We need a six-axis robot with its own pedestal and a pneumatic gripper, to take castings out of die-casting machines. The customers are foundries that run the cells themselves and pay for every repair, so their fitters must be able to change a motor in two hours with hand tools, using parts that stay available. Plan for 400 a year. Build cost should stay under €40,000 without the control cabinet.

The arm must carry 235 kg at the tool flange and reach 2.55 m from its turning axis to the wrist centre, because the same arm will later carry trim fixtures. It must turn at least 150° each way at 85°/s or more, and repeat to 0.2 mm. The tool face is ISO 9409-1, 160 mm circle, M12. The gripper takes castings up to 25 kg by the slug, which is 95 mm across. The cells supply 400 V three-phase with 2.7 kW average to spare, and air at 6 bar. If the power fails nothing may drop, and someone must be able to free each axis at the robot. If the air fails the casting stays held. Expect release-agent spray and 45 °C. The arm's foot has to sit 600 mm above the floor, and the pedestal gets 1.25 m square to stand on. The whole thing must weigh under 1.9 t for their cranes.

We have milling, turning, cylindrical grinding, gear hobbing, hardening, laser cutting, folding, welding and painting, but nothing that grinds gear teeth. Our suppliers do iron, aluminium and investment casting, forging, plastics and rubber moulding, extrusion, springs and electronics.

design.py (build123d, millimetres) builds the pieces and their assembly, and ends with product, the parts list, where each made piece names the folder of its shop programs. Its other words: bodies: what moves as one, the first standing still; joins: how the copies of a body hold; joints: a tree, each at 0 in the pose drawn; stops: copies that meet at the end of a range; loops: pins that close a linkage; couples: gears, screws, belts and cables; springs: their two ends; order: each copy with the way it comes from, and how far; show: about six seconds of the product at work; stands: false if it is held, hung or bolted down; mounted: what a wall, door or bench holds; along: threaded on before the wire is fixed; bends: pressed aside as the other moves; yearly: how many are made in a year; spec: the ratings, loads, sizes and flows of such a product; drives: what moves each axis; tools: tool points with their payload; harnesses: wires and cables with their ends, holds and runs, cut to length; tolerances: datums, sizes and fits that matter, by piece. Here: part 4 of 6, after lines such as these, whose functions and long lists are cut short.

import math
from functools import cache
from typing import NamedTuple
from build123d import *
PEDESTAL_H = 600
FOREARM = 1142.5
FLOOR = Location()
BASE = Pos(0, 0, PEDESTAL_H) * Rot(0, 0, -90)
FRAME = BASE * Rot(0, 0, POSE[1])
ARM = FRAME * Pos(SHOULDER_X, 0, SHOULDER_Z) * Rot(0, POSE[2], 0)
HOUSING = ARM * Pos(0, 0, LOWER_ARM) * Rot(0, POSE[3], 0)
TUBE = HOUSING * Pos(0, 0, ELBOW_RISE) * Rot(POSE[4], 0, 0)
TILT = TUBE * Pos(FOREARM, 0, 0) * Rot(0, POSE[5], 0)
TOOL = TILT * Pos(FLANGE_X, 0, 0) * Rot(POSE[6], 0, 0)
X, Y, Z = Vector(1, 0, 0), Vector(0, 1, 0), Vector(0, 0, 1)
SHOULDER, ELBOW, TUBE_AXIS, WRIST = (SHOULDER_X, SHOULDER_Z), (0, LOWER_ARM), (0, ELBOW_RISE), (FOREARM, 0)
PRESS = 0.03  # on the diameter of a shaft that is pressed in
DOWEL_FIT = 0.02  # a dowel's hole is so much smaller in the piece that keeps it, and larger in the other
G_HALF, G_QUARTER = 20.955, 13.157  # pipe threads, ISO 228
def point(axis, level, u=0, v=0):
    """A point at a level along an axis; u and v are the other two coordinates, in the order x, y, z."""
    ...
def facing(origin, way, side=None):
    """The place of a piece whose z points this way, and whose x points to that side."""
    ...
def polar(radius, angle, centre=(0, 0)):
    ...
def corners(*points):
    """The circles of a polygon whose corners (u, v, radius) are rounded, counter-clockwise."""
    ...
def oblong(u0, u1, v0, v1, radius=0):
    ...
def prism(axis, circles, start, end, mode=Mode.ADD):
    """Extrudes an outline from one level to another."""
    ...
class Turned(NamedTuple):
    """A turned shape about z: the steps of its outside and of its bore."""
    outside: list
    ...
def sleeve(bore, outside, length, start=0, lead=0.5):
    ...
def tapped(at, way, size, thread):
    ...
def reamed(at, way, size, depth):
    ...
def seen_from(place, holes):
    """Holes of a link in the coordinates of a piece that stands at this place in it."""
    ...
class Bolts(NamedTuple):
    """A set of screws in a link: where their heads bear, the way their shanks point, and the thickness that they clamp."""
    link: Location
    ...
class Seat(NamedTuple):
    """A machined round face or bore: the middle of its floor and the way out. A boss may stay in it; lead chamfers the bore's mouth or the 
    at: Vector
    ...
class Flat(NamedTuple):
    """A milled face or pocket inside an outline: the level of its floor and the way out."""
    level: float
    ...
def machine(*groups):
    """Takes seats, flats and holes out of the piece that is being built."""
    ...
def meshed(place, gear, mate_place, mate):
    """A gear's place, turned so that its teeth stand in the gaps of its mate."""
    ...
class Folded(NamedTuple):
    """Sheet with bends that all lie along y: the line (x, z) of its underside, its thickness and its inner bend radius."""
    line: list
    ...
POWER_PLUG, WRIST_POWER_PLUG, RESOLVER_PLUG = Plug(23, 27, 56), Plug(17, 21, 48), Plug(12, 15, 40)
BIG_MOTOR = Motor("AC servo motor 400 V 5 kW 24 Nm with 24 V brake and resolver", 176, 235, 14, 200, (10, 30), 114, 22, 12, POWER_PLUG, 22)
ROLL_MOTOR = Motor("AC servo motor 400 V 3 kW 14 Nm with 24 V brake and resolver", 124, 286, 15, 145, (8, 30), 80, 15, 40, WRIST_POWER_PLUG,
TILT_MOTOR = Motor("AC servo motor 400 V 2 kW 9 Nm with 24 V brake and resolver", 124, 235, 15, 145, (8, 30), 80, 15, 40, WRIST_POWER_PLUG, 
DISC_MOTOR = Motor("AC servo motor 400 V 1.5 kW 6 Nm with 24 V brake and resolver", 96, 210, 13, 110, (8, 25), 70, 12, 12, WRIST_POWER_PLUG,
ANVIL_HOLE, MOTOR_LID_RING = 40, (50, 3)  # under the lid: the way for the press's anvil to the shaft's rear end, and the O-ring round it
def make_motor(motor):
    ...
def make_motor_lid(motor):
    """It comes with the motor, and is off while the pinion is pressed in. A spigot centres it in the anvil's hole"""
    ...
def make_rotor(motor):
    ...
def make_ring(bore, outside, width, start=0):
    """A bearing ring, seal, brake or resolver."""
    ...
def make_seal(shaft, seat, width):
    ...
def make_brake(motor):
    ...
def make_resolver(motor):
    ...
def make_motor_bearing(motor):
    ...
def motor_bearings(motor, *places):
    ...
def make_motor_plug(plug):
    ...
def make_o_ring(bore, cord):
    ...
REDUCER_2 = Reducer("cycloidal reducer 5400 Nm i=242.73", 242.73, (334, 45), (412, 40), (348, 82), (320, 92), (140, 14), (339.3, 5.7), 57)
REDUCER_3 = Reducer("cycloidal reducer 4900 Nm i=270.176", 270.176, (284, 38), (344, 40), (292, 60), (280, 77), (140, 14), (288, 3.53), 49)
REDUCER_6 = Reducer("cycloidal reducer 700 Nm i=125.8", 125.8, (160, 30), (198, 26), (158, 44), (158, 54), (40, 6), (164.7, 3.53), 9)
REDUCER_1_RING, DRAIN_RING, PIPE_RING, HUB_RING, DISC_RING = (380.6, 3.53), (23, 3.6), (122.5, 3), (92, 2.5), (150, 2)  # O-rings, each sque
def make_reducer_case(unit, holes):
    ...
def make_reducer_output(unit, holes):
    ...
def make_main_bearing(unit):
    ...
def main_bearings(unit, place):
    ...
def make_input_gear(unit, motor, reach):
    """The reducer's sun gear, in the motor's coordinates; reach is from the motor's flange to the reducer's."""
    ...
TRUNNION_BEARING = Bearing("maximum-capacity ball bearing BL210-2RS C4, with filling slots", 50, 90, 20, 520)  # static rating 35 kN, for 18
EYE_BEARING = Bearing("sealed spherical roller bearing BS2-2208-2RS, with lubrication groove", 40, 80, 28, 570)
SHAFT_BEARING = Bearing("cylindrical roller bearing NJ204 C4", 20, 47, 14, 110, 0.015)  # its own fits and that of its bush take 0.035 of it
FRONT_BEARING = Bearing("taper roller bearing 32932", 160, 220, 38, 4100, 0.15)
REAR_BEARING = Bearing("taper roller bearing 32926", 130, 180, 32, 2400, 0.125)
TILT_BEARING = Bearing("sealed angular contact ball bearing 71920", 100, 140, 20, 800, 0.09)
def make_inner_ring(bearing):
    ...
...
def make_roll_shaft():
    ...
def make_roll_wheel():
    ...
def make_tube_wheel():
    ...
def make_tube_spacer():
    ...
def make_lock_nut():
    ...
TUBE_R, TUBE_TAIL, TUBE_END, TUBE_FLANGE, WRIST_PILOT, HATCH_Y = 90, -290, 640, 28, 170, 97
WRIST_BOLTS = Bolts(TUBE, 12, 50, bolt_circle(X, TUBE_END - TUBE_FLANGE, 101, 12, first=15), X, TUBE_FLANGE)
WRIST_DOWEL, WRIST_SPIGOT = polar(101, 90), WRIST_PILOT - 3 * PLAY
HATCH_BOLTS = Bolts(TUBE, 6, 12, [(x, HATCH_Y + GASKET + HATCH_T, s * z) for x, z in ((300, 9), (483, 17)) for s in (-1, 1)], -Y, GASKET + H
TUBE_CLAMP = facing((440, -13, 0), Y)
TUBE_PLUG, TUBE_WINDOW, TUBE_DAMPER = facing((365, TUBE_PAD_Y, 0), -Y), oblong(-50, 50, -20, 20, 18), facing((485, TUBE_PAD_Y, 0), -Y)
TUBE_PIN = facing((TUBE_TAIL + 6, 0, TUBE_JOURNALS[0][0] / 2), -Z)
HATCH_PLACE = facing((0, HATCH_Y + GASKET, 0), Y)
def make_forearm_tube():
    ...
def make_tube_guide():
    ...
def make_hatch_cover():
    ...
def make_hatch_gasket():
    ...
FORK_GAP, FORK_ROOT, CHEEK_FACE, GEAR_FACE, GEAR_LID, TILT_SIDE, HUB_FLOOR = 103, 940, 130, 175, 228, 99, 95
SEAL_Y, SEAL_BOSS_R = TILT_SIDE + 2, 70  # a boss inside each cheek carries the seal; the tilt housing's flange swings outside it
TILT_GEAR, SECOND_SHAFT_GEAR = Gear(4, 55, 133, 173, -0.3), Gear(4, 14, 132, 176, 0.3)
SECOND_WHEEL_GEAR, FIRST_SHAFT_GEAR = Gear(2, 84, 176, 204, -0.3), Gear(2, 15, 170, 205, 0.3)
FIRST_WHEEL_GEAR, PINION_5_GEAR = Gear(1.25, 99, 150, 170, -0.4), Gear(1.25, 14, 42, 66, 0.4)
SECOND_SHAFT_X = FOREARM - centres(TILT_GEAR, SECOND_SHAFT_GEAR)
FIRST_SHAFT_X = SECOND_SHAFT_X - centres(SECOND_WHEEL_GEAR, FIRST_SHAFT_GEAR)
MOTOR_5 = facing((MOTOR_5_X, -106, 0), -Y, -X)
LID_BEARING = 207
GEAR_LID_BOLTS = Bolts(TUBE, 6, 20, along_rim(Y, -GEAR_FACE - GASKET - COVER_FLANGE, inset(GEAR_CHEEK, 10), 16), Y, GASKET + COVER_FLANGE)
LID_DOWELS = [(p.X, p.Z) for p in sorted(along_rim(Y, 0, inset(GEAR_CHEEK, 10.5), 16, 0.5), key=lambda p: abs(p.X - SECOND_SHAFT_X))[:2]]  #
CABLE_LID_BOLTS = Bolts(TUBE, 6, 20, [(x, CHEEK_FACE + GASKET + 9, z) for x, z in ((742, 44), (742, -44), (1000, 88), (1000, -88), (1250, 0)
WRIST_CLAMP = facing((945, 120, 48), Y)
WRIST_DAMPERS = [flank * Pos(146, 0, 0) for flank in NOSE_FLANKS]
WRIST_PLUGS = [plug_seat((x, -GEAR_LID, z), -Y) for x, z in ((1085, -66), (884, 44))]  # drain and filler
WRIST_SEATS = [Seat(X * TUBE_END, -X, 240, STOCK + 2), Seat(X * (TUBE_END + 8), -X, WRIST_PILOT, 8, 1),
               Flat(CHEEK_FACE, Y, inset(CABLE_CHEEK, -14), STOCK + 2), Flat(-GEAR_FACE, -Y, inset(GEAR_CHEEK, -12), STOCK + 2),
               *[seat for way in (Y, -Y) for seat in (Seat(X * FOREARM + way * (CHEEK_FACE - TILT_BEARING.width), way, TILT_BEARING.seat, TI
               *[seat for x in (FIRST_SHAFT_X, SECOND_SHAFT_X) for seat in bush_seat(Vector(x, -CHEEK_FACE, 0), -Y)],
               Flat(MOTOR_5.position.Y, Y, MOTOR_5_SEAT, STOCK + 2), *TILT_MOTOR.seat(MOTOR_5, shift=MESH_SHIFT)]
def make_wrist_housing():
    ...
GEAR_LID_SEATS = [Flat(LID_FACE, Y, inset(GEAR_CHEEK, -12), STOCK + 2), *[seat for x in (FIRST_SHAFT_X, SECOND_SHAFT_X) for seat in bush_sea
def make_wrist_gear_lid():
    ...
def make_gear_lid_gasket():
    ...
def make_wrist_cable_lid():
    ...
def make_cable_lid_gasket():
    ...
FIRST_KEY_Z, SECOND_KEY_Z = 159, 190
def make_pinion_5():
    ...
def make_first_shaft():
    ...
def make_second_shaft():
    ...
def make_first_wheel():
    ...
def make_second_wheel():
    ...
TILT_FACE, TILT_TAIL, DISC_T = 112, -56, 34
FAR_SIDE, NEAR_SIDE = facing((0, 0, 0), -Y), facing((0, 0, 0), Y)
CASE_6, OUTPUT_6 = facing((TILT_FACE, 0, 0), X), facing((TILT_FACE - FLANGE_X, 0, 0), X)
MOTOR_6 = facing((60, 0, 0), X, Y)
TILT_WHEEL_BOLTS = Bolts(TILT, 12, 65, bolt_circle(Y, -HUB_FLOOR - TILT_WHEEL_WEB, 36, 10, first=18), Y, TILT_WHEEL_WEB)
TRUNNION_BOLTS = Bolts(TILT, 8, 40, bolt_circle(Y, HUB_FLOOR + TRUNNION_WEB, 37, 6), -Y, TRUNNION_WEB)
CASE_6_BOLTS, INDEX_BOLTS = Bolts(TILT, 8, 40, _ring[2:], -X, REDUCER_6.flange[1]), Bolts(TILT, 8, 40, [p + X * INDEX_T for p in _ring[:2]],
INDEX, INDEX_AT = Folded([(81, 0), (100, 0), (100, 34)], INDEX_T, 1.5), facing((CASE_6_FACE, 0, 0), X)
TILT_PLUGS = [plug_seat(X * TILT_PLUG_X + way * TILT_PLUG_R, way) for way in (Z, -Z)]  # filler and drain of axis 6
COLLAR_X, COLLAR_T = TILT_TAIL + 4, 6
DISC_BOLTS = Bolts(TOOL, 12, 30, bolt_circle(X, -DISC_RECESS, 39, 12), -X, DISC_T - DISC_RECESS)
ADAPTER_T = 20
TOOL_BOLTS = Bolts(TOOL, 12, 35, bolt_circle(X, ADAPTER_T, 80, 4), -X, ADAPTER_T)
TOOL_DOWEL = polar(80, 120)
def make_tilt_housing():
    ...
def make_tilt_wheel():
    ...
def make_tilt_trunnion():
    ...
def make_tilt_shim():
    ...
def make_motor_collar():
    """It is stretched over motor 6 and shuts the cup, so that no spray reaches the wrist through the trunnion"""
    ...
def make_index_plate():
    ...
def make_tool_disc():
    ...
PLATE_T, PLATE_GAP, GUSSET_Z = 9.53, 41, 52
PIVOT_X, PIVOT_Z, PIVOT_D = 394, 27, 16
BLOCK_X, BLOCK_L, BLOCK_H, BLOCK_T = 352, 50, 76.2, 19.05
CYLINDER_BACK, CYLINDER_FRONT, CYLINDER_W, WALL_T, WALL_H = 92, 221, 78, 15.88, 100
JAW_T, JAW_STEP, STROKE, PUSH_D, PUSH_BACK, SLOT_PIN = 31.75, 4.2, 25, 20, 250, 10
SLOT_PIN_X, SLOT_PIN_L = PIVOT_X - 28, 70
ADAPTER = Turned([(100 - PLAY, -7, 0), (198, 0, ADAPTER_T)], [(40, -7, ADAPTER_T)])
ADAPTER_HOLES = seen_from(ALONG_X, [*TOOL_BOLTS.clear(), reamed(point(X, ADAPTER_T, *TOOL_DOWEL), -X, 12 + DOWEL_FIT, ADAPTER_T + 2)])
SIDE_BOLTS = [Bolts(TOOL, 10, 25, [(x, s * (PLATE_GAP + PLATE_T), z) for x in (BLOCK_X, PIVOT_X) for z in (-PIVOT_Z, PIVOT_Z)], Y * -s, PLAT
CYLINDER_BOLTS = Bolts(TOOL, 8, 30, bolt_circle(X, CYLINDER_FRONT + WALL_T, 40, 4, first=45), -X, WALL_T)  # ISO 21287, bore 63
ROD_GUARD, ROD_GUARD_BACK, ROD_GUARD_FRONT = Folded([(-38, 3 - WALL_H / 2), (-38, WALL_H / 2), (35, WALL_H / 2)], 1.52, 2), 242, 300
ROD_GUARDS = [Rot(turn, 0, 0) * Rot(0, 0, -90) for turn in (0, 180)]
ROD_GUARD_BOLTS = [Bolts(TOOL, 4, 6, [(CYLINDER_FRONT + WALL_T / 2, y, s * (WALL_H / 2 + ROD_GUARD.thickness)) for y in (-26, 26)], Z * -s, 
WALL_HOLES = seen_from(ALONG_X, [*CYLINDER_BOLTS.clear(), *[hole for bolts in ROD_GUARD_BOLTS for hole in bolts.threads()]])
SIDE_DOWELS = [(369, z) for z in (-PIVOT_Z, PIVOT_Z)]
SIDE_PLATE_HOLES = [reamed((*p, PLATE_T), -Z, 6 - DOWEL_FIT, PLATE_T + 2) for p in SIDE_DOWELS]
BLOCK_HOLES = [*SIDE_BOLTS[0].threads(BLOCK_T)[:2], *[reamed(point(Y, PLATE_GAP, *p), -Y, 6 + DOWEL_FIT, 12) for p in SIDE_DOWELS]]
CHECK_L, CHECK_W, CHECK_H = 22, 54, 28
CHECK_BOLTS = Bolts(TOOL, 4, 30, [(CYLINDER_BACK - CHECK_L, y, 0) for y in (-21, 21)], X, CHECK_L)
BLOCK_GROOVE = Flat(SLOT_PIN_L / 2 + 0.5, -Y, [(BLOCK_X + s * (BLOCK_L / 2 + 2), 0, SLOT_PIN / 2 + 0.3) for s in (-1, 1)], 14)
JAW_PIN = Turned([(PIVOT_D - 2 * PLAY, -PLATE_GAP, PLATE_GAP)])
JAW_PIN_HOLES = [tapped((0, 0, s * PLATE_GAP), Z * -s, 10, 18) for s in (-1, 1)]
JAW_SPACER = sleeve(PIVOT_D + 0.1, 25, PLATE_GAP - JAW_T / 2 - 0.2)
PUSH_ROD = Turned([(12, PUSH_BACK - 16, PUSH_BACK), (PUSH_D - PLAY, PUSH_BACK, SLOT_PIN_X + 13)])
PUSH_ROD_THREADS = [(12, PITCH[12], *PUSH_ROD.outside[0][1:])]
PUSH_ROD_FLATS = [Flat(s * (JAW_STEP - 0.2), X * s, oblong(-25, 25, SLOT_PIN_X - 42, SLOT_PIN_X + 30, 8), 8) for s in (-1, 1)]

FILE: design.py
PUSH_ROD_HOLES = [reamed((JAW_STEP - 0.2, 0, SLOT_PIN_X), -X, SLOT_PIN - DOWEL_FIT, 10)]
# A jaw about its pivot, as it stands open.
SLOT_WAY = Vector(SLOT_PIN_X - PIVOT_X, 0, -PIVOT_Z).normalized()
JAW_PADS = [Pos(49, 0, 37) * Rot(0, 140, 0), Pos(146, 0, 42) * Rot(0, 210, 0)]  # hardened pads at root and tip hold the slug as in a vee
JAW_PAD, PAD_GRIP, PAD_SUNK = (25.4, 20, 12.7), 7, 1.5  # the ledge beside its seat keeps a pad from turning


def on_tail(along, across, radius):
    p = SLOT_WAY * along + SLOT_WAY.cross(Y) * across
    return p.X, p.Z, radius


def on_pad(place, along, up, radius):
    p = (place * Pos(along, 0, up)).position
    return p.X, p.Z, radius


JAW_SHAPE = corners((-16, 46, 10), (-16, 6, 10), on_tail(76, -15, 8), on_tail(76, 15, 8), (14, -8, 16), on_pad(JAW_PADS[0], 18, PAD_SUNK, 10), on_pad(JAW_PADS[0], -25, PAD_SUNK, 14),
                    on_pad(JAW_PADS[1], 23, PAD_SUNK, 14), on_pad(JAW_PADS[1], -22, PAD_SUNK, 3), (174, 50, 5), (130, 76, 30), (58, 74, 60))
PAD_SEATS = [Flat(JAW_PAD[1] / 2, -Y, corners(*[on_pad(place, along, up, 7) for along, up in ((-20, 0), (20, 0), (20, 16), (-20, 16))]), (JAW_T + JAW_PAD[1]) / 2) for place in JAW_PADS]
JAW_FLATS = [Flat(JAW_STEP, -Y, [(0, 0, -16), on_tail(8, -30, 8), on_tail(80, -16, 8), on_tail(80, 16, 8), on_tail(-6, 30, 8)], JAW_T),
             Flat(JAW_T / 2 + 0.2, -Y, [on_tail(along, 0, SLOT_PIN / 2 + 0.1) for along in (37, 61)], 12)]
JAW_BORE = Seat(Y * (JAW_T / 2 + 0.2), -Y, PIVOT_D, JAW_T + 0.2, 0.5, fine=True)
JAWS = [Rot(turn, 0, 0) * Pos(PIVOT_X, 0, PIVOT_Z) for turn in (0, 180)]
PAD_BOLTS = [Bolts(TOOL * jaw * place, 5, 16, [Z * PAD_GRIP], -Z, PAD_GRIP) for jaw in JAWS for place in JAW_PADS]
PAD_COUNTERBORE = PAD_BOLTS[0].spot_faces(10, JAW_PAD[2] - PAD_GRIP)
JAW_HOLES = [hole for place in JAW_PADS for hole in seen_from(place.inverse(), PAD_BOLTS[0].threads())]


def make_adapter():
    return make_turned(ADAPTER, ADAPTER_HOLES)


def side_plate_blank():
    with BuildPart() as plate:
        prism(Z, corners((ADAPTER_T, -68), (402, -82, 12), (427, -58, 12), (427, 58, 12), (402, 82, 12), (ADAPTER_T, 68)), 0, PLATE_T)
        prism(Z, [(44, 32, 8), (44, -32, 8), (240, 0, 40)], 0, PLATE_T, Mode.SUBTRACT)
        with Locations(*[(x, z) for x, _, z in SIDE_BOLTS[0].heads]):
            Hole(10.5 / 2)
    return plate.part


def make_side_plate():
    with BuildPart() as plate:
        add(side_plate_blank())
        machine(SIDE_PLATE_HOLES)
    return plate.part


def make_gusset():
    with BuildPart() as gusset:
        prism(Z, corners((0, 0), (280, 0), (280, 7, 2), (0, 28)), -PLATE_T / 2, PLATE_T / 2)
    return gusset.part


def cylinder_wall_blank():
    with BuildPart() as wall:
        with BuildSketch(Plane.XY.offset(CYLINDER_FRONT)):
            Rectangle(2 * PLATE_GAP, WALL_H)
            Circle(13, mode=Mode.SUBTRACT)
        extrude(amount=WALL_T)
    return wall.part


def make_cylinder_wall():
    with BuildPart() as wall:
        add(cylinder_wall_blank())
        machine(WALL_HOLES)
    return wall.part


def make_rod_guard():
    with BuildPart() as guard:
        prism(Y, ROD_GUARD.section(), CYLINDER_FRONT, ROD_GUARD_FRONT)
        prism(Y, oblong(-PLATE_GAP, -33, -WALL_H, WALL_H), CYLINDER_FRONT, ROD_GUARD_BACK, Mode.SUBTRACT)
        machine(seen_from(ROD_GUARDS[0], ROD_GUARD_BOLTS[0].clear()))
    return guard.part


def make_guide_block():
    with BuildPart() as block:
        with Locations((BLOCK_X, PLATE_GAP - BLOCK_T / 2, 0)):
            Box(BLOCK_L, BLOCK_T, BLOCK_H)
        machine([BLOCK_GROOVE], BLOCK_HOLES)
    return block.part


def jaw_blank():
    with BuildPart() as jaw:
        prism(Y, JAW_SHAPE, -JAW_T / 2, JAW_T / 2)
    return jaw.part


def make_jaw():
    with BuildPart() as jaw:
        add(jaw_blank())
        machine([*JAW_FLATS, *PAD_SEATS, JAW_BORE], JAW_HOLES)
    return jaw.part


def make_jaw_pad():
    with BuildPart() as jaw_pad:
        Box(*JAW_PAD, align=(Align.CENTER, Align.CENTER, Align.MIN))
        machine(PAD_COUNTERBORE, PAD_BOLTS[0].clear())
    return jaw_pad.part


def make_jaw_pin():
    return make_turned(JAW_PIN, JAW_PIN_HOLES)


def make_jaw_spacer():
    return make_turned(JAW_SPACER)


def make_push_rod():
    return make_turned(PUSH_ROD, PUSH_ROD_HOLES, flats=PUSH_ROD_FLATS + reliefs(PUSH_ROD_THREADS))


PISTONS = [CYLINDER_BACK + 39, CYLINDER_BACK + 90]


def make_air_cylinder():
    half = CYLINDER_W / 2
    with BuildPart() as body:
        prism(X, oblong(-half + 1, half - 1, -half + 1, half - 1, 8), CYLINDER_BACK, CYLINDER_FRONT)
        for start in (CYLINDER_BACK, CYLINDER_FRONT - 12):
            prism(X, oblong(-half, half, -half, half, 6), start, start + 12)
        prism(X, [(0, 0, 10.03)], PISTONS[0], CYLINDER_FRONT, Mode.SUBTRACT)
        for x in PISTONS:
            prism(X, [(0, 0, 31.5)], x - STROKE, x + 14, Mode.SUBTRACT)
        machine(CYLINDER_BOLTS.threads() + CHECK_BOLTS.threads())
    return body.part


def make_check_valve():
    with BuildPart() as valve:
        prism(X, oblong(-CHECK_W / 2, CHECK_W / 2, -CHECK_H / 2, CHECK_H / 2, 3), CYLINDER_BACK - CHECK_L, CYLINDER_BACK)
        machine(CHECK_BOLTS.clear())
    return valve.part


def make_cylinder_rod():
    first, second = PISTONS
    return make_turned(Turned([(62.9, first, first + 14), (20, first + 14, second), (62.9, second, second + 14), (20, second + 14, PUSH_BACK)]), [tapped((0, 0, PUSH_BACK), -Z, 12, 19)])


# ================================================================ dress pack
BRACKET_GLAND = facing((214, RING_Y - STAY_T, 358), -Y)
BRACKET_RIB, BRACKET_RIB_SIZE = facing((256, RING_Y, 399), Y, Vector(1, 0, -0.9)), (112, 12)
BRACKET_LIP, BRACKET_LIP_SIZE = facing((297, RING_Y, 343), Y, Vector(1, 0, 1.93)), (60, 24)
TIE_HOLE = Seat(Vector(318, RING_Y, 412), -Y, 10, STAY_T)
VALVE_AT = facing((10, RING_Y, 296), Y)
VALVE_SIZE = (70, 56, 30)
VALVE_BOLTS = Bolts(HOUSING, 6, 12, [(VALVE_AT * Pos(x, 0, -STAY_T)).position for x in (-24, 24)], Y, STAY_T)
ROD_TOP, ROD_END, ROD_BEND = 470, 680, 22
HOSE_D, SLEEVE_D, SLEEVE_L = 20.5, 32, 145
HOSE_SLEEVE = Turned([(SLEEVE_D - 4, 0, 18), (SLEEVE_D, 18, SLEEVE_L)], [(HOSE_D, 0, SLEEVE_L)])  # soft rubber; it grips the hose where an eye squeezes it
SLEEVE_EYE = SLEEVE_D - 1
UPPER_GRIP, LOWER_GRIP = 74, SLEEVE_L - 10  # where the eye stands on each sleeve
TIE_W, TIES = 5, [(22, 118), (LOWER_GRIP - 8, LOWER_GRIP + 3)]
EYELET_T, EYELET_RISE = 7.94, 28
EYELET_AT = facing((ROD_END - 6, 0, ROD_TOP + EYELET_RISE), X, Z)
UPPER_SLEEVE = EYELET_AT * Pos(0, 0, -UPPER_GRIP)
EYELET_HOLES = [reamed((-EYELET_RISE, 0, EYELET_T - 4), -Z, GUIDE_ROD_D - PRESS, 10)]
# The coil hangs in a ring behind the upper sleeve, and pays out through it as axes 4 and 6 wind the hose up
COIL_RING_D, COIL_RING_L, COIL_RING_AT = 62, 24, (-6, 54)
COIL_RING = sleeve(38, COIL_RING_D, COIL_RING_L, -COIL_RING_L / 2, 4)
HANGER_L, HANGER_BEND, HANGER_DROP, HANGER_W = 80, 62, 30, 44
HANGER = Folded([(0, 0), (HANGER_L, 0), polar(HANGER_DROP + HANGER_W / 2, HANGER_BEND, (HANGER_L, 0))], STAY_T, 5)


def make_hose_bracket():
    with BuildPart() as bracket:
        prism(Y, corners((100, 200, 8), (206, 200, 8), (215, 296, 20), (286, 314, 10), (316, 372, 60), (366, 480, 6), (208, 456, 30), (150, 392, 40), (112, 318, 20), (-28, 318, 8), (-28, 270, 8)), RING_Y - STAY_T, RING_Y)
        machine(BRACKET_BOLTS.clear() + VALVE_BOLTS.clear(), [Seat(BRACKET_GLAND.position, Y, GLAND_HOLE, STAY_T), TIE_HOLE])
        x, _, z = BRACKET_GLAND.position
        prism(Y, [(*polar(r, 190, (x, z)), BRANCH_D / 2 + 1) for r in (0, 105)], RING_Y - STAY_T, RING_Y, Mode.SUBTRACT)  # the harness is laid in through this slot
    return bracket.part


def make_rib(length, height):
    with BuildPart() as rib:
        prism(Y, corners((-length / 2, 0), (length / 2, 0), (length / 2 - 8, height, 4), (8 - length / 2, height, 4)), -STAY_T / 2, STAY_T / 2)
    return rib.part


def make_bracket_rib():
    return make_rib(*BRACKET_RIB_SIZE)


def make_bracket_lip():
    return make_rib(*BRACKET_LIP_SIZE)


def make_rod_block():
    with BuildPart() as block:
        with Locations(ROD_FOOT):
            Box(*ROD_BLOCK, align=(Align.CENTER, Align.CENTER, Align.MIN))
        machine(ROD_BLOCK_HOLES)
    return block.part


def make_valve():
    with BuildPart() as valve:
        Box(*VALVE_SIZE, align=(Align.CENTER, Align.CENTER, Align.MIN))
        chamfer(valve.edges().filter_by(Axis.Z), 2)
        machine(seen_from(VALVE_AT, VALVE_BOLTS.threads()))
    return valve.part


def make_guide_rod():
    with BuildPart() as rod:
        with BuildLine():
            FilletPolyline(ROD_FOOT, (ROD_FOOT.X, 0, ROD_TOP), (ROD_END, 0, ROD_TOP), radius=ROD_BEND)
        with BuildSketch(Plane(ROD_FOOT)):
            Circle(GUIDE_ROD_D / 2)
        sweep()
    return rod.part


def eyelet_blank():
    with BuildPart() as eyelet:
        prism(Z, [(-EYELET_RISE, 0, 13), (0, 0, 23), (*COIL_RING_AT, COIL_RING_D / 2 + 6)], -4, EYELET_T - 4)
        Hole(SLEEVE_EYE / 2)
        with Locations(COIL_RING_AT):
            Hole(COIL_RING_D / 2 + 0.15)
    return eyelet.part


def make_eyelet():
    with BuildPart() as eyelet:
        add(eyelet_blank())
        machine(EYELET_HOLES)
    return eyelet.part


def make_hose_sleeve():
    return make_turned(HOSE_SLEEVE)


def make_coil_ring():
    return make_turned(COIL_RING)


# The hanger is welded to the adapter's face. Its eye holds the lower sleeve by the front end, not by the middle, and so stays clear of the wrist at every angle of axes 5 and 6
# Behind the eye the sleeve bends with the hose, and takes the rubbing when the wrist pushes both aside; it is drawn straight
HANGER_AT = facing((ADAPTER_T, 0, -91), -Z, X)
HANGER_EYE = Pos(HANGER_L, 0, 0) * Rot(0, -HANGER_BEND, 0) * facing((HANGER_DROP, 0, STAY_T / 2), -Z)
LOWER_SLEEVE = HANGER_AT * HANGER_EYE * Pos(0, 0, -LOWER_GRIP)


def make_hose_hanger():
    with BuildPart() as hanger:
        prism(Y, HANGER.section(), -HANGER_W / 2, HANGER_W / 2)
        with Locations(HANGER_EYE):
            Cylinder(SLEEVE_EYE / 2, 2 * STAY_T, mode=Mode.SUBTRACT)
    return hanger.part


# ================================================================ where the copies stand
ROLL_AXIS, TILT_AXIS = HOUSING * facing(point(X, 0, *TUBE_AXIS), X), TUBE * Pos(FOREARM, 0, 0)
TUBE_WHEEL_AT, TILT_WHEEL_AT = TUBE * ALONG_X, TILT * FAR_SIDE
ROLL_SHAFT_PLACE = meshed(HOUSING * facing(point(X, 0, *ROLL_SHAFT_AT), X), ROLL_SHAFT_GEAR, TUBE_WHEEL_AT, TUBE_GEAR)
SECOND_SHAFT_PLACE = meshed(TUBE * Pos(SECOND_SHAFT_X, 0, 0) * FAR_SIDE, SECOND_SHAFT_GEAR, TILT_WHEEL_AT, TILT_GEAR)
FIRST_SHAFT_PLACE = meshed(TUBE * Pos(FIRST_SHAFT_X, 0, 0) * FAR_SIDE, FIRST_SHAFT_GEAR, SECOND_SHAFT_PLACE, SECOND_WHEEL_GEAR)
MOTORS = {1: (BIG_MOTOR, FRAME, MOTOR_1), 2: (BIG_MOTOR, FRAME, MOTOR_2), 3: (BIG_MOTOR, HOUSING, MOTOR_3), 4: (ROLL_MOTOR, HOUSING, MOTOR_4), 5: (TILT_MOTOR, TUBE, MOTOR_5), 6: (DISC_MOTOR, TILT, MOTOR_6)}
MOTOR_AT = {axis: link * place for axis, (_, link, place) in MOTORS.items()}
MOTOR_BOLTS = {axis: motor.bolts(link, place) for axis, (motor, link, place) in MOTORS.items()}
MOTOR_LID_BOLTS = {axis: motor.lid_bolts(link, place) for axis, (motor, link, place) in MOTORS.items()}
PLUG_AT, RESOLVER_PLUG_AT = ({axis: MOTOR_AT[axis] * motor.sockets[k][1] for axis, (motor, _, _) in MOTORS.items()} for k in (0, 1))
BIG_MOTORS_AT = [MOTOR_AT[axis] for axis in (1, 2, 3)]
SHAFT_BEARINGS_AT = [ROLL_SHAFT_PLACE * Pos(0, 0, z) for z in (CASE_FLOOR, COVER_FACE - SHAFT_BEARING.width)] + [
    place * Pos(0, 0, z) for place in (FIRST_SHAFT_PLACE, SECOND_SHAFT_PLACE) for z in (CHEEK_FACE - SHAFT_BEARING.width, LID_BEARING)]
BEARING_BUSHES_AT = [link * facing(seat.at, seat.out, -Z) for link, seats in ((HOUSING, HOUSING_SEATS + GEAR_COVER_SEATS), (TUBE, WRIST_SEATS + GEAR_LID_SEATS))
                     for seat in seats if isinstance(seat, Seat) and seat.d == BEARING_BUSH_D]
TILT_BEARINGS_AT = [TILT_AXIS * side * Pos(0, 0, CHEEK_FACE - TILT_BEARING.width) for side in (FAR_SIDE, NEAR_SIDE)]
TRUNNION_BEARINGS_AT = [BALANCER * facing(way * EAR_GAP, way) for way in (Y, -Y)]
EYE_AT = ROD * Pos(EYE_X, 0, 0)
EYE_BEARING_AT = EYE_AT * facing(Y * (-EYE_BEARING.width / 2), Y)
DAMPERS = [(BASE, MARK_DAMPER), (ARM, ARM_DAMPER), *[(TUBE, place) for place in (*WRIST_DAMPERS, TUBE_DAMPER)]]
DAMPER_BOLTS = [damper_bolt(*damper) for damper in DAMPERS]
CLAMP_BOLTS = [clamp_bolts(BASE, BASE_CLAMP), clamp_bolts(FRAME, FRAME_CLAMP), *[clamp_bolts(TUBE, place, True) for place in (TUBE_CLAMP, WRIST_CLAMP)]]
OIL_PLUGS_AT = [BASE * HUB_PLUG, FRAME * CASE_PLUG, FRAME * FRAME_PLUG, HOUSING * HOUSING_PLUGS[1], HOUSING * COVER_PLUGS[0], TUBE * WRIST_PLUGS[0]]
FILL_PLUGS_AT = [*[FRAME * place for place in FILL_PLUGS], HOUSING * HOUSING_PLUGS[0], HOUSING * COVER_PLUGS[1], TUBE * WRIST_PLUGS[1]]
SLEEVES_AT = [HOUSING * UPPER_SLEEVE, TOOL * LOWER_SLEEVE]
ALL_BOLTS = [*PANEL_BOLTS, FOOT_BOLTS, HUB_BOLTS, CARRIER_BOLTS, TRAY_BOLTS, EARTH_BOLT, EARTH_BAR_BOLTS, BOX_LID_BOLTS, MARK_POST_BOLTS, CASE_1_BOLTS, CENTRE_BOLTS, CASE_2_BOLTS, EAR_BOLTS, BOARD_COVER_BOLTS, STAY_BOLTS, STAY_CLAMP_BOLTS,
             STANDOFF_BOLTS, BOARD_BOLTS, BATTERY_BOLTS, GUARD_BOLTS, SEAL_BOLTS, FOOT_RING_BOLTS, HEAD_RING_BOLTS, ARM_CLAMP_BOLTS, EYE_PIN_BOLTS, LID_BOLTS, GUIDE_BOLTS, CASE_3_BOLTS, GEAR_COVER_BOLTS, LUG_BOLTS, CAP_BOLTS, BRACKET_BOLTS, ROD_SCREW,
             VALVE_BOLTS, WRIST_BOLTS, HATCH_BOLTS, GEAR_LID_BOLTS, CABLE_LID_BOLTS, TILT_WHEEL_BOLTS, TRUNNION_BOLTS, CASE_6_BOLTS, DISC_BOLTS, TOOL_BOLTS, *SIDE_BOLTS, CYLINDER_BOLTS,
             POWER_BOLTS, BATTERY_LID_BOLTS, ROD_BLOCK_BOLTS, INDEX_BOLTS, CHECK_BOLTS, BLANKING_BOLTS, *ROD_GUARD_BOLTS, *PAD_BOLTS, *MOTOR_BOLTS.values(), *MOTOR_LID_BOLTS.values(), *DAMPER_BOLTS, *CLAMP_BOLTS]


def all_screws(size, length):
    screw = make_screw(size, length)
    return [place * screw for bolts in ALL_BOLTS if (bolts.size, bolts.length) == (size, length) for place in bolts.places()]


def each(piece, places):
    return [place * piece for place in places]


def ring_in(place, ring, side=1):
    """The place of an O-ring in the groove of a face."""
    return place * Pos(0, 0, 0.4 * ring[1] * side)


if __name__ == "__main__":
    assembly = Compound(children=[
        # pedestal
        FLOOR * make_floor_plate(),  # Floor plate-1
        *each(make_post(), [turn * Pos(POST_AT, -POST_AT, FLOOR_T) for turn in QUARTERS]),  # Post
        BASE * Pos(0, 0, -SEAT_T) * make_top_plate(),  # Top plate-1
        Pos(-(TOP_PLATE + LEDGE_W) / 2, 0, PEDESTAL_H - SEAT_T) * make_ledge(),  # Ledge-1
        *each(make_panel(), [turn * facing((0, PANEL_T - BOX / 2, FLOOR_T), -Y) for turn in QUARTERS]),  # Panel
        # base
        BASE * make_base(),  # Base-1

        *each(make_ring(25, 44, WASHER_T), [BASE * Pos(*p, FOOT_T) for p in FOOT_HOLES]),  # Washer M24
        BASE * make_connector_tray(),  # Connector tray-1
        BASE * make_connector_flange(),  # Connector flange-1
        BASE * HOOD_PLACE * make_connector_hood(),  # Connector hood-1
        BASE * make_connector_gasket(),  # Connector gasket-1
        BASE * make_connector_lid(),  # Connector lid-1
        BASE * EARTH_BAR_AT * make_earth_bar(),  # Earth bar-1
        BASE * POWER_SOCKET * make_power_socket(),  # Power socket-1
        *each(make_socket(23), [BASE * socket_place(name) for name in ("signal", "tool")]),  # Signal socket
        BASE * socket_place("air") * make_socket(16),  # Air inlet-1
        *each(make_hexagon(4, 7, 3.2), [BASE * facing(p + X * POWER_BOLTS.grip, X) for p in POWER_BOLTS.heads]),  # Power socket nut
        *each(make_socket_nut(23, 30), [BASE * socket_place(name) for name in ("signal", "tool")]),  # Signal socket nut
        BASE * socket_place("air") * make_socket_nut(16, 22),  # Air inlet nut-1
        BASE * MARK_POST * make_mark_post(),  # Mark post-1
        # axis 1
        BASE * make_turret_hub(),  # Turret hub-1
        BASE * make_cable_pipe(),  # Cable pipe-1
        BASE * Pos(0, 0, PIPE_TOP) * make_pipe_guide(),  # Pipe guide-1
        BASE * Pos(0, 0, PIPE_GROOVE.z) * make_o_ring(*PIPE_RING),  # Pipe ring-1
        ring_in(BASE * DRAIN, DRAIN_RING) * make_o_ring(*DRAIN_RING),  # Drain ring-1
        BASE * make_reducer_1_carrier(),  # Reducer 1 carrier-1
        FRAME * make_reducer_1_case(),  # Reducer 1 case-1
        *each(make_ring(CARRIER_D, 340, 24), [FRAME * Pos(0, 0, z) for z in (238, 308)]),  # Reducer 1 bearing
        FRAME * make_reducer_1_sleeve(),  # Reducer 1 input-1
        ring_in(FRAME * Pos(0, 0, TABLE_Z), REDUCER_1_RING, -1) * make_o_ring(*REDUCER_1_RING),  # Reducer 1 ring-1
        FRAME * make_centre_wheel(),  # Centre wheel-1
        meshed(MOTOR_AT[1], PINION_1_GEAR, FRAME, CENTRE_GEAR) * make_pinion_1(),  # Pinion 1-1
        FRAME * Pos(0, 0, 396) * make_seal(PIPE_D, 150, 12),  # Pipe seal-1
        # frame
        FRAME * make_frame(),  # Frame-1
        FRAME * Pos(STOP_PIN_X, 0, STOP_PIN_Z) * make_stop_pin(),  # Stop pin-1
        FRAME * facing((STOP_PIN_X + STOP_PIN.outside[1][0] / 2 + 16, 0, STOP_SCREW_Z), X) * make_pin(10, 16, -16),  # Set screw-1
        FRAME * make_balancer_ear(),  # Balancer ear-1
        FRAME * STAY_PLACE * make_harness_stay(),  # Harness stay-1
        FRAME * make_board_gasket(),  # Board gasket-1
        FRAME * make_board_cover(),  # Board cover-1
        FRAME * SPARE_HOLE * make_cover_plug(),  # Cover plug-1
        FRAME * make_button_seal(),  # Button seal-1
        FRAME * GUARD_AT * make_button_guard(),  # Button guard-1
        *each(make_hexagon(3, 5.5, BRAKE_STANDOFF), [FRAME * facing((p.X, COVER_Y, p.Z), -Y) for p in BRAKE_SPOTS]),  # Standoff
        *each(make_hexagon(3, 5.5, SMB_STANDOFF), [FRAME * facing((p.X, COVER_Y, p.Z), -Y) for p in SMB_SPOTS]),  # Long standoff
        FRAME * BRAKE_BOARD_AT * make_brake_board(),  # Brake board-1
        FRAME * SMB_AT * make_measurement_board(),  # Measurement board-1
        FRAME * BATTERY_AT * make_battery(),  # Battery-1
        FRAME * make_battery_gasket(),  # Battery gasket-1
        FRAME * make_battery_lid(),  # Battery lid-1
        # axis 2 and lower arm
        FRAME * CASE_2 * make_reducer_case(REDUCER_2, seen_from(CASE_2, CASE_2_BOLTS.clear())),  # Reducer 2 case-1
        *each(make_main_bearing(REDUCER_2), main_bearings(REDUCER_2, FRAME * CASE_2)),  # Reducer 2 bearing
        ARM * OUTPUT_2 * make_reducer_output(REDUCER_2, seen_from(OUTPUT_2, FOOT_RING_BOLTS.threads())),  # Reducer 2 carrier-1
        MOTOR_AT[2] * make_input_gear(REDUCER_2, BIG_MOTOR, (MOTOR_2.position - CASE_2.position).length),  # Reducer 2 input-1
        ring_in(FRAME * CASE_2, REDUCER_2.o_ring) * make_o_ring(*REDUCER_2.o_ring),  # Reducer 2 ring-1
        ARM * make_lower_arm(),  # Lower arm-1
        ARM * ARM_PLUG * make_blind_grommet(ARM_WINDOW),  # Arm plug-1
        *each(make_ring(BUFFER_PIN - 1, 54, BUFFER_L - 4), [ARM * facing(p, Y) for p in BUFFER_SEATS]),  # Buffer
        # balancer
        BALANCER * make_balancer_housing(),  # Balancer housing-1
        *each(make_inner_ring(TRUNNION_BEARING), TRUNNION_BEARINGS_AT),  # Trunnion bearing inner
        *each(make_outer_ring(TRUNNION_BEARING), TRUNNION_BEARINGS_AT),  # Trunnion bearing outer
        BALANCER * ALONG_X * make_balancer_lid(),  # Balancer lid-1
        *each(make_pin(16, 12, -12), [BALANCER * facing(hole.at, -X) for hole in JACK_HOLES]),  # Jack hole screw
        BALANCER * ALONG_X * make_rod_guide(),  # Rod guide-1
        *each(make_guide_bush(), [BALANCER * ALONG_X * Pos(0, 0, x) for x in (GUIDE_BACK, FRONT_BUSH_X)]),  # Guide bush
        BALANCER * ALONG_X * Pos(0, 0, GUIDE_FRONT - WIPER_L) * make_seal(PULL_ROD.outside[1][0], BUSH_D, WIPER_L),  # Rod wiper-1
        ROD * SPRINGS["outer"].place * make_outer_spring(),  # Outer spring-1
        ROD * SPRINGS["middle"].place * make_middle_spring(),  # Middle spring-1
        ROD * SPRINGS["inner"].place * make_inner_spring(),  # Inner spring-1
        ROD * ALONG_X * make_piston(),  # Piston-1
        ROD * ALONG_X * make_pull_rod(),  # Pull rod-1
        ROD * facing(X * (PISTON_X - 2), -X) * make_piston_nut(),  # Piston nut-1
        EYE_AT * make_rod_eye(),  # Rod eye-1
        EYE_AT * NIPPLE * make_grease_nipple(),  # Grease nipple-1
        EYE_BEARING_AT * make_inner_ring(EYE_BEARING),  # Eye bearing inner-1
        EYE_BEARING_AT * make_outer_ring(EYE_BEARING),  # Eye bearing outer-1
        ARM * facing(point(Y, EYE_SPACER_Y, *EYE), -Y) * make_eye_spacer(),  # Eye spacer-1
        ARM * EYE_PIN_AT * make_eye_pin(),  # Eye pin-1
        # axis 3 and arm housing
        HOUSING * CASE_3 * make_reducer_case(REDUCER_3, seen_from(CASE_3, CASE_3_BOLTS.clear())),  # Reducer 3 case-1
        *each(make_main_bearing(REDUCER_3), main_bearings(REDUCER_3, HOUSING * CASE_3)),  # Reducer 3 bearing
        ARM * OUTPUT_3 * make_reducer_output(REDUCER_3, seen_from(OUTPUT_3, HEAD_RING_BOLTS.threads())),  # Reducer 3 carrier-1
        MOTOR_AT[3] * make_input_gear(REDUCER_3, BIG_MOTOR, (MOTOR_3.position - CASE_3.position).length),  # Reducer 3 input-1
        ring_in(HOUSING * CASE_3, REDUCER_3.o_ring) * make_o_ring(*REDUCER_3.o_ring),  # Reducer 3 ring-1
        HOUSING * make_arm_housing(),  # Arm housing-1
        HOUSING * make_gear_gasket(),  # Gear gasket-1
        HOUSING * make_gear_cover(),  # Gear cover-1
        HOUSING * make_rear_cap(),  # Rear cap-1
        HOUSING * LUG_AT * make_cable_lug(),  # Cable lug-1
        # axis 4 and forearm
        meshed(MOTOR_AT[4], PINION_4_GEAR, ROLL_SHAFT_PLACE, ROLL_WHEEL_GEAR) * make_pinion_4(),  # Pinion 4-1
        ROLL_SHAFT_PLACE * make_roll_shaft(),  # Roll shaft-1
        ROLL_SHAFT_PLACE * make_roll_wheel(),  # Roll wheel-1
        TUBE_WHEEL_AT * make_tube_wheel(),  # Tube wheel-1
        TUBE_WHEEL_AT * Pos(0, 0, TUBE_KEY_Z) * make_key(TUBE_KEY),  # Tube key-1
        TUBE_WHEEL_AT * Pos(0, 0, TUBE_SHOULDER_X - TUBE_SPACER_T) * make_tube_spacer(),  # Tube spacer-1
        TUBE_WHEEL_AT * Pos(0, 0, TUBE_GEAR.start - LOCK_NUT_T) * make_lock_nut(),  # Lock nut-1
        ROLL_AXIS * Pos(0, 0, FRONT_BEARING_X) * make_inner_ring(FRONT_BEARING),  # Front bearing inner-1
        ROLL_AXIS * Pos(0, 0, FRONT_BEARING_X) * make_outer_ring(FRONT_BEARING),  # Front bearing outer-1
        ROLL_AXIS * Pos(0, 0, REAR_BEARING_X) * make_inner_ring(REAR_BEARING),  # Rear bearing inner-1
        ROLL_AXIS * Pos(0, 0, REAR_BEARING_X) * make_outer_ring(REAR_BEARING),  # Rear bearing outer-1
        ROLL_AXIS * Pos(0, 0, NOSE_X - 15) * make_seal(180, 220, 15),  # Front seal-1
        ROLL_AXIS * Pos(0, 0, SEAL_BACK + 4) * make_seal(110, 140, 12),  # Rear seal-1
        TUBE * make_forearm_tube(),  # Forearm tube-1
        TUBE_WHEEL_AT * Pos(0, 0, TUBE_TAIL) * make_tube_guide(),  # Tube guide-1
        TUBE * make_hatch_gasket(),  # Hatch gasket-1
        TUBE * TUBE_PLUG * make_blind_grommet(TUBE_WINDOW),  # Tube plug-1
        TUBE * HATCH_PLACE * make_hatch_cover(),  # Hatch cover-1
        # wrist and axis 5
        TUBE * make_wrist_housing(),  # Wrist housing-1
        TUBE * make_gear_lid_gasket(),  # Gear lid gasket-1
        TUBE * make_wrist_gear_lid(),  # Wrist gear lid-1
        TUBE * make_cable_lid_gasket(),  # Cable lid gasket-1
        TUBE * make_wrist_cable_lid(),  # Wrist cable lid-1
        meshed(MOTOR_AT[5], PINION_5_GEAR, FIRST_SHAFT_PLACE, FIRST_WHEEL_GEAR) * make_pinion_5(),  # Pinion 5-1
        FIRST_SHAFT_PLACE * make_first_shaft(),  # First shaft-1
        FIRST_SHAFT_PLACE * make_first_wheel(),  # First wheel-1
        SECOND_SHAFT_PLACE * make_second_shaft(),  # Second shaft-1
        SECOND_SHAFT_PLACE * make_second_wheel(),  # Second wheel-1
        *each(make_key(SHAFT_KEY), [place * Pos(0, 0, z) for place, z in ((ROLL_SHAFT_PLACE, ROLL_KEY_Z), (FIRST_SHAFT_PLACE, FIRST_KEY_Z))]),  # Shaft key
        SECOND_SHAFT_PLACE * Pos(0, 0, SECOND_KEY_Z) * make_key(SECOND_KEY),  # Second key-1
        *each(make_inner_ring(SHAFT_BEARING), [place * Pos(0, 0, k * END_FLOAT) for place, k in zip(SHAFT_BEARINGS_AT, (0, 1, 0, -1, 0, -1))]),  # Shaft bearing inner
        *each(make_outer_ring(SHAFT_BEARING), SHAFT_BEARINGS_AT),  # Shaft bearing outer
        *each(make_bearing_bush(), BEARING_BUSHES_AT),  # Bearing bush
        TILT_WHEEL_AT * make_tilt_wheel(),  # Tilt wheel-1
        ring_in(TILT_WHEEL_AT * Pos(0, 0, TILT_SIDE), HUB_RING) * make_o_ring(*HUB_RING),  # Hub ring-1
        TILT * NEAR_SIDE * make_tilt_trunnion(),  # Tilt trunnion-1
        TILT * NEAR_SIDE * make_tilt_shim(),  # Tilt shim-1
        *each(make_inner_ring(TILT_BEARING), TILT_BEARINGS_AT),  # Tilt bearing inner
        *each(make_outer_ring(TILT_BEARING), TILT_BEARINGS_AT),  # Tilt bearing outer
        *each(make_seal(100, 125, 8), [TILT_AXIS * side * Pos(0, 0, SEAL_Y) for side in (FAR_SIDE, NEAR_SIDE)]),  # Tilt seal
        # axis 6
        TILT * make_tilt_housing(),  # Tilt housing-1
        TILT * MOTOR_6 * Pos(0, 0, COLLAR_X - MOTOR_6.position.X) * make_motor_collar(),  # Motor collar-1
        TILT * INDEX_AT * make_index_plate(),  # Index plate-1
        TILT * CASE_6 * make_reducer_case(REDUCER_6, seen_from(CASE_6, CASE_6_BOLTS.clear() + INDEX_BOLTS.clear())),  # Reducer 6 case-1
        *each(make_main_bearing(REDUCER_6), main_bearings(REDUCER_6, TILT * CASE_6)),  # Reducer 6 bearing
        TOOL * OUTPUT_6 * make_reducer_output(REDUCER_6, seen_from(OUTPUT_6, DISC_BOLTS.threads())),  # Reducer 6 carrier-1
        MOTOR_AT[6] * make_input_gear(REDUCER_6, DISC_MOTOR, (MOTOR_6.position - CASE_6.position).length),  # Reducer 6 input-1
        ring_in(TILT * CASE_6, REDUCER_6.o_ring) * make_o_ring(*REDUCER_6.o_ring),  # Reducer 6 ring-1
        ring_in(TOOL * ALONG_X * Pos(0, 0, -DISC_T), DISC_RING, -1) * make_o_ring(*DISC_RING),  # Disc ring-1
        TOOL * ALONG_X * make_tool_disc(),  # Tool disc-1
        # motors
        *each(make_motor(BIG_MOTOR), BIG_MOTORS_AT),  # Main motor stator
        *each(make_motor_lid(BIG_MOTOR), BIG_MOTORS_AT),  # Main motor lid
        *each(make_rotor(BIG_MOTOR), BIG_MOTORS_AT),  # Main motor rotor
        *each(make_brake(BIG_MOTOR), BIG_MOTORS_AT),  # Main motor brake
        *each(make_resolver(BIG_MOTOR), BIG_MOTORS_AT),  # Main motor resolver
        *each(make_motor_bearing(BIG_MOTOR), motor_bearings(BIG_MOTOR, *BIG_MOTORS_AT)),  # Main motor bearing
        MOTOR_AT[4] * make_motor(ROLL_MOTOR),  # Roll motor stator-1
        MOTOR_AT[4] * make_motor_lid(ROLL_MOTOR),  # Roll motor lid-1
        MOTOR_AT[4] * make_rotor(ROLL_MOTOR),  # Roll motor rotor-1
        MOTOR_AT[4] * make_brake(ROLL_MOTOR),  # Roll motor brake-1
        MOTOR_AT[4] * make_resolver(ROLL_MOTOR),  # Roll motor resolver-1
        *each(make_motor_bearing(ROLL_MOTOR), motor_bearings(ROLL_MOTOR, MOTOR_AT[4])),  # Roll motor bearing
        MOTOR_AT[5] * make_motor(TILT_MOTOR),  # Tilt motor stator-1
        MOTOR_AT[5] * make_motor_lid(TILT_MOTOR),  # Tilt motor lid-1
        MOTOR_AT[5] * make_rotor(TILT_MOTOR),  # Tilt motor rotor-1
        MOTOR_AT[5] * make_brake(TILT_MOTOR),  # Tilt motor brake-1
        MOTOR_AT[5] * make_resolver(TILT_MOTOR),  # Tilt motor resolver-1
        *each(make_motor_bearing(TILT_MOTOR), motor_bearings(TILT_MOTOR, MOTOR_AT[5])),  # Tilt motor bearing
        MOTOR_AT[6] * make_motor(DISC_MOTOR),  # Disc motor stator-1
        MOTOR_AT[6] * make_motor_lid(DISC_MOTOR),  # Disc motor lid-1
        MOTOR_AT[6] * make_rotor(DISC_MOTOR),  # Disc motor rotor-1
        MOTOR_AT[6] * make_brake(DISC_MOTOR),  # Disc motor brake-1
        MOTOR_AT[6] * make_resolver(DISC_MOTOR),  # Disc motor resolver-1
        *each(make_motor_bearing(DISC_MOTOR), motor_bearings(DISC_MOTOR, MOTOR_AT[6])),  # Disc motor bearing
        *each(make_o_ring(*BIG_MOTOR.ring), [ring_in(place, BIG_MOTOR.ring, -1) for place in BIG_MOTORS_AT]),  # Main motor ring
        *each(make_o_ring(*ROLL_MOTOR.ring), [ring_in(MOTOR_AT[axis], ROLL_MOTOR.ring, -1) for axis in (4, 5)]),  # Wrist motor ring
        ring_in(MOTOR_AT[6], DISC_MOTOR.ring, -1) * make_o_ring(*DISC_MOTOR.ring),  # Disc motor ring-1
        *each(make_o_ring(*MOTOR_LID_RING), [ring_in(MOTOR_AT[axis] * motor.lid_seat, MOTOR_LID_RING, -1) for axis, (motor, _, _) in MOTORS.items()]),  # Motor lid ring
        *each(make_motor_plug(POWER_PLUG), [PLUG_AT[axis] for axis in (1, 2, 3)]),  # Motor plug
        *each(make_motor_plug(WRIST_POWER_PLUG), [PLUG_AT[axis] for axis in (4, 5, 6)]),  # Wrist motor plug
        *each(make_motor_plug(RESOLVER_PLUG), RESOLVER_PLUG_AT.values()),  # Resolver plug
        # gripper
        TOOL * ALONG_X * make_adapter(),  # Adapter-1
        *each(make_side_plate(), [TOOL * facing(way * PLATE_GAP, way) for way in (Y, -Y)]),  # Side plate
        *each(make_gusset(), [TOOL * Rot(turn, 0, 0) * Pos(ADAPTER_T, PLATE_GAP + PLATE_T, z) for turn in (0, 180) for z in (-GUSSET_Z, GUSSET_Z)]),  # Gusset
        TOOL * ALONG_X * make_cylinder_wall(),  # Cylinder wall-1
        TOOL * make_air_cylinder(),  # Air cylinder-1
        TOOL * ALONG_X * make_cylinder_rod(),  # Cylinder rod-1
        TOOL * make_check_valve(),  # Check valve-1
        *each(make_guide_block(), [TOOL, TOOL * Rot(180, 0, 0)]),  # Guide block
        TOOL * ALONG_X * make_push_rod(),  # Push rod-1
        TOOL * facing((SLOT_PIN_X, -SLOT_PIN_L / 2, 0), Y) * make_pin(SLOT_PIN, SLOT_PIN_L),  # Slot pin-1
        *each(make_jaw(), [TOOL * place for place in JAWS]),  # Jaw
        *each(make_jaw_pad(), [bolts.link for bolts in PAD_BOLTS]),  # Jaw pad
        *each(make_rod_guard(), [TOOL * place for place in ROD_GUARDS]),  # Rod guard
        *each(make_jaw_pin(), [TOOL * place * NEAR_SIDE for place in JAWS]),  # Jaw pin
        *each(make_jaw_spacer(), [TOOL * place * facing(way * PLATE_GAP, -way) for place in JAWS for way in (Y, -Y)]),  # Jaw spacer
        # dress pack
        HOUSING * make_hose_bracket(),  # Hose bracket-1
        HOUSING * BRACKET_RIB * make_bracket_rib(),  # Bracket rib-1
        HOUSING * BRACKET_LIP * make_bracket_lip(),  # Bracket lip-1
        HOUSING * VALVE_AT * make_valve(),  # Valve-1
        HOUSING * make_rod_block(),  # Rod block-1
        HOUSING * make_guide_rod(),  # Guide rod-1
        HOUSING * EYELET_AT * make_eyelet(),  # Eyelet-1
        HOUSING * EYELET_AT * Pos(*COIL_RING_AT) * make_coil_ring(),  # Coil ring-1
        TOOL * HANGER_AT * make_hose_hanger(),  # Hose hanger-1
        *each(make_hose_sleeve(), SLEEVES_AT),  # Hose sleeve
        *each(make_ring(SLEEVE_D - 0.4, SLEEVE_D + 3, TIE_W), [place * Pos(0, 0, z) for place, ties in zip(SLEEVES_AT, TIES) for z in ties]),  # Sleeve tie
        # what holds the harness
        *each(make_clamp(TRUNK_D), [BASE * BASE_CLAMP, FRAME * FRAME_CLAMP]),  # Trunk clamp
        *each(make_clamp(BRANCH_D, hole=6), [FRAME * STAY_CLAMP, *[ARM * place for place in ARM_CLAMPS]]),  # Arm clamp
        TUBE * TUBE_CLAMP * make_clamp(TUBE_BUNDLE_D, SMALL_CLAMP_SPAN, SMALL_CLAMP_H),  # Tube clamp-1
        TUBE * WRIST_CLAMP * make_clamp(DISC_BUNDLE_D, SMALL_CLAMP_SPAN, SMALL_CLAMP_H),  # Wrist clamp-1
        FRAME * FRAME_GLAND * make_gland(FRAME_BUNDLE_D, GLAND_HOLE),  # Frame gland-1
        HOUSING * LUG_GLAND * make_gland(WRIST_BUNDLE_D, 25),  # Small gland-1
        HOUSING * CAP_TURN * make_slot_grommet(),  # Slot grommet-1

        *each(make_gland(GLAND_D, GLAND_HOLE), [HOUSING * BRACKET_GLAND, FRAME * PARTITION_GLAND]),  # Large gland
        # standard parts
        *each(make_damper(), [link * place for link, place in DAMPERS]),  # Damper
        *each(make_oil_plug(), OIL_PLUGS_AT),  # Oil plug
        *each(make_oil_plug(), FILL_PLUGS_AT),  # Fill plug
        *each(make_oil_plug(G_QUARTER), [TILT * place for place in TILT_PLUGS]),  # Small oil plug
        *each(make_pin(20, 40), [*[FRAME * facing((x, FAR_EAR_Y - 20, z), Y) for x, z in EAR_DOWELS], *[BASE * Pos(p - Z * 20) for p in FOOT_DOWELS]]),  # Dowel 20
        *each(make_pin(12, 30), [TOOL * facing(point(X, -15, *TOOL_DOWEL), X), *[BASE * Pos(p - Z * 15) for p in HUB_DOWELS]]),  # Dowel 12
        *each(make_pin(3, 10), [place * Pos(0, 0, 1) for place in (BASE * PIPE_PIN, TUBE * TUBE_PIN)]),  # Cross pin
        *each(make_pin(10, 30), [*[HOUSING * facing(point(X, CASE_BACK + 15, *p), -X) for p in CASE_DOWELS], *[TUBE * facing((x, 15 - GEAR_FACE, z), -Y) for x, z in LID_DOWELS]]),  # Dowel 10
        TUBE * facing(point(X, TUBE_END - 10, *WRIST_DOWEL), X) * make_pin(8, 20),  # Dowel 8-1
        *each(make_pin(6, 20), [TOOL * facing((x, s * (PLATE_GAP + PLATE_T), z), Y * -s) for s in (1, -1) for x, z in SIDE_DOWELS]),  # Dowel 6
        *all_screws(3, 6),  # Screw M3x6
        *all_screws(4, 6),  # Screw M4x6
        *all_screws(4, 12),  # Screw M4x12
        *all_screws(4, 30),  # Screw M4x30
        *all_screws(5, 16),  # Screw M5x16
        *all_screws(5, 20),  # Screw M5x20
        *all_screws(6, 12),  # Screw M6x12
        *all_screws(6, 16),  # Screw M6x16
        *all_screws(6, 20),  # Screw M6x20
        *all_screws(6, 25),  # Screw M6x25
        *all_screws(6, 35),  # Screw M6x35
        *all_screws(6, 45),  # Screw M6x45
        *all_screws(6, 60),  # Screw M6x60
        *all_screws(8, 12),  # Screw M8x12
        *all_screws(8, 20),  # Screw M8x20
        *all_screws(8, 25),  # Screw M8x25
        *all_screws(8, 30),  # Screw M8x30
        *all_screws(8, 40),  # Screw M8x40
        *all_screws(10, 25),  # Screw M10x25
        *all_screws(10, 30),  # Screw M10x30
        *all_screws(12, 30),  # Screw M12x30
        *all_screws(12, 35),  # Screw M12x35
        *all_screws(12, 45),  # Screw M12x45
        *all_screws(12, 50),  # Screw M12x50
        *all_screws(12, 60),  # Screw M12x60
        *all_screws(12, 65),  # Screw M12x65
        *all_screws(12, 80),  # Screw M12x80
        *all_screws(16, 50),  # Screw M16x50
        *all_screws(16, 60),  # Screw M16x60
        *all_screws(24, 80),  # Screw M24x80
    ])


# ================================================================ the product
ORANGE, PALE, IVORY, BLACK = "#e8532c paint", "#d3d9cf paint", "#ddd5c8 paint", "blackened steel"
IRON, ALUMINIUM, MILD, GEAR_STEEL, C45, ALLOY = "ductile iron", "aluminium A356", "mild steel S235", "case-hardening steel 16MnCr5", "steel C45", "alloy steel 42CrMo4"
MADE = [(MILD, PALE, "Floor plate, Post, Top plate, Ledge, Panel"),
        (IRON, ORANGE, "Base, Turret hub, Frame, Balancer ear, Lower arm, Balancer housing, Forearm tube, Tilt housing"),
        (ALUMINIUM, ORANGE, "Arm housing, Gear cover, Rear cap, Wrist housing, Wrist gear lid, Wrist cable lid"),
        (MILD, ORANGE, "Mark post, Harness stay, Board cover, Battery lid, Balancer lid, Cable lug"), (MILD, "#ee7a3c paint", "Hose bracket, Bracket rib, Bracket lip"), (MILD, "#85877f paint", "Connector tray, Connector flange, Connector hood"), (MILD, "#66686c paint", "Connector lid"), (MILD, "steel", "Cable pipe"),
        (GEAR_STEEL, "steel", "Centre wheel, Pinion 1, Pinion 4, Roll shaft, Roll wheel, Tube wheel, Pinion 5, First shaft, First wheel, Second shaft, Second wheel, Tilt wheel"),
        (ALLOY, ORANGE, "Stop pin"), (C45, ORANGE, "Rod guide, Rod eye"), (C45, "steel", "Piston, Eye spacer, Tube spacer, Bearing bush, Tilt trunnion, Push rod, Jaw pin"), (ALLOY, "steel", "Pull rod, Eye pin, Guide block, Jaw pad"), (ALLOY, BLACK, "Tool disc"),
        (MILD, IVORY, "Adapter, Side plate, Gusset, Cylinder wall, Hose hanger, Guide rod, Eyelet, Coil ring, Rod block"), (ALLOY, "nickel", "Jaw"),
        ("phosphor bronze", "bronze", "Guide bush, Jaw spacer"), ("spring steel", BLACK, "Outer spring, Middle spring, Inner spring"),  # the springs are coiled hot, peened and preset, the middle one left-handed
        ("stainless steel 304", "stainless steel", "Hatch cover, Button guard, Index plate, Rod guard"),
        ("acetal (POM)", "black plastic", "Pipe guide, Tube guide"),
        ("rubber NBR", "black rubber", "Connector gasket, Board gasket, Hatch gasket, Gear lid gasket, Cable lid gasket, Battery gasket, Button seal, Motor collar"),
        ("rubber NBR", "#e8532c plastic", "Gear gasket"), ("FR4", "green", "Brake board, Measurement board")]
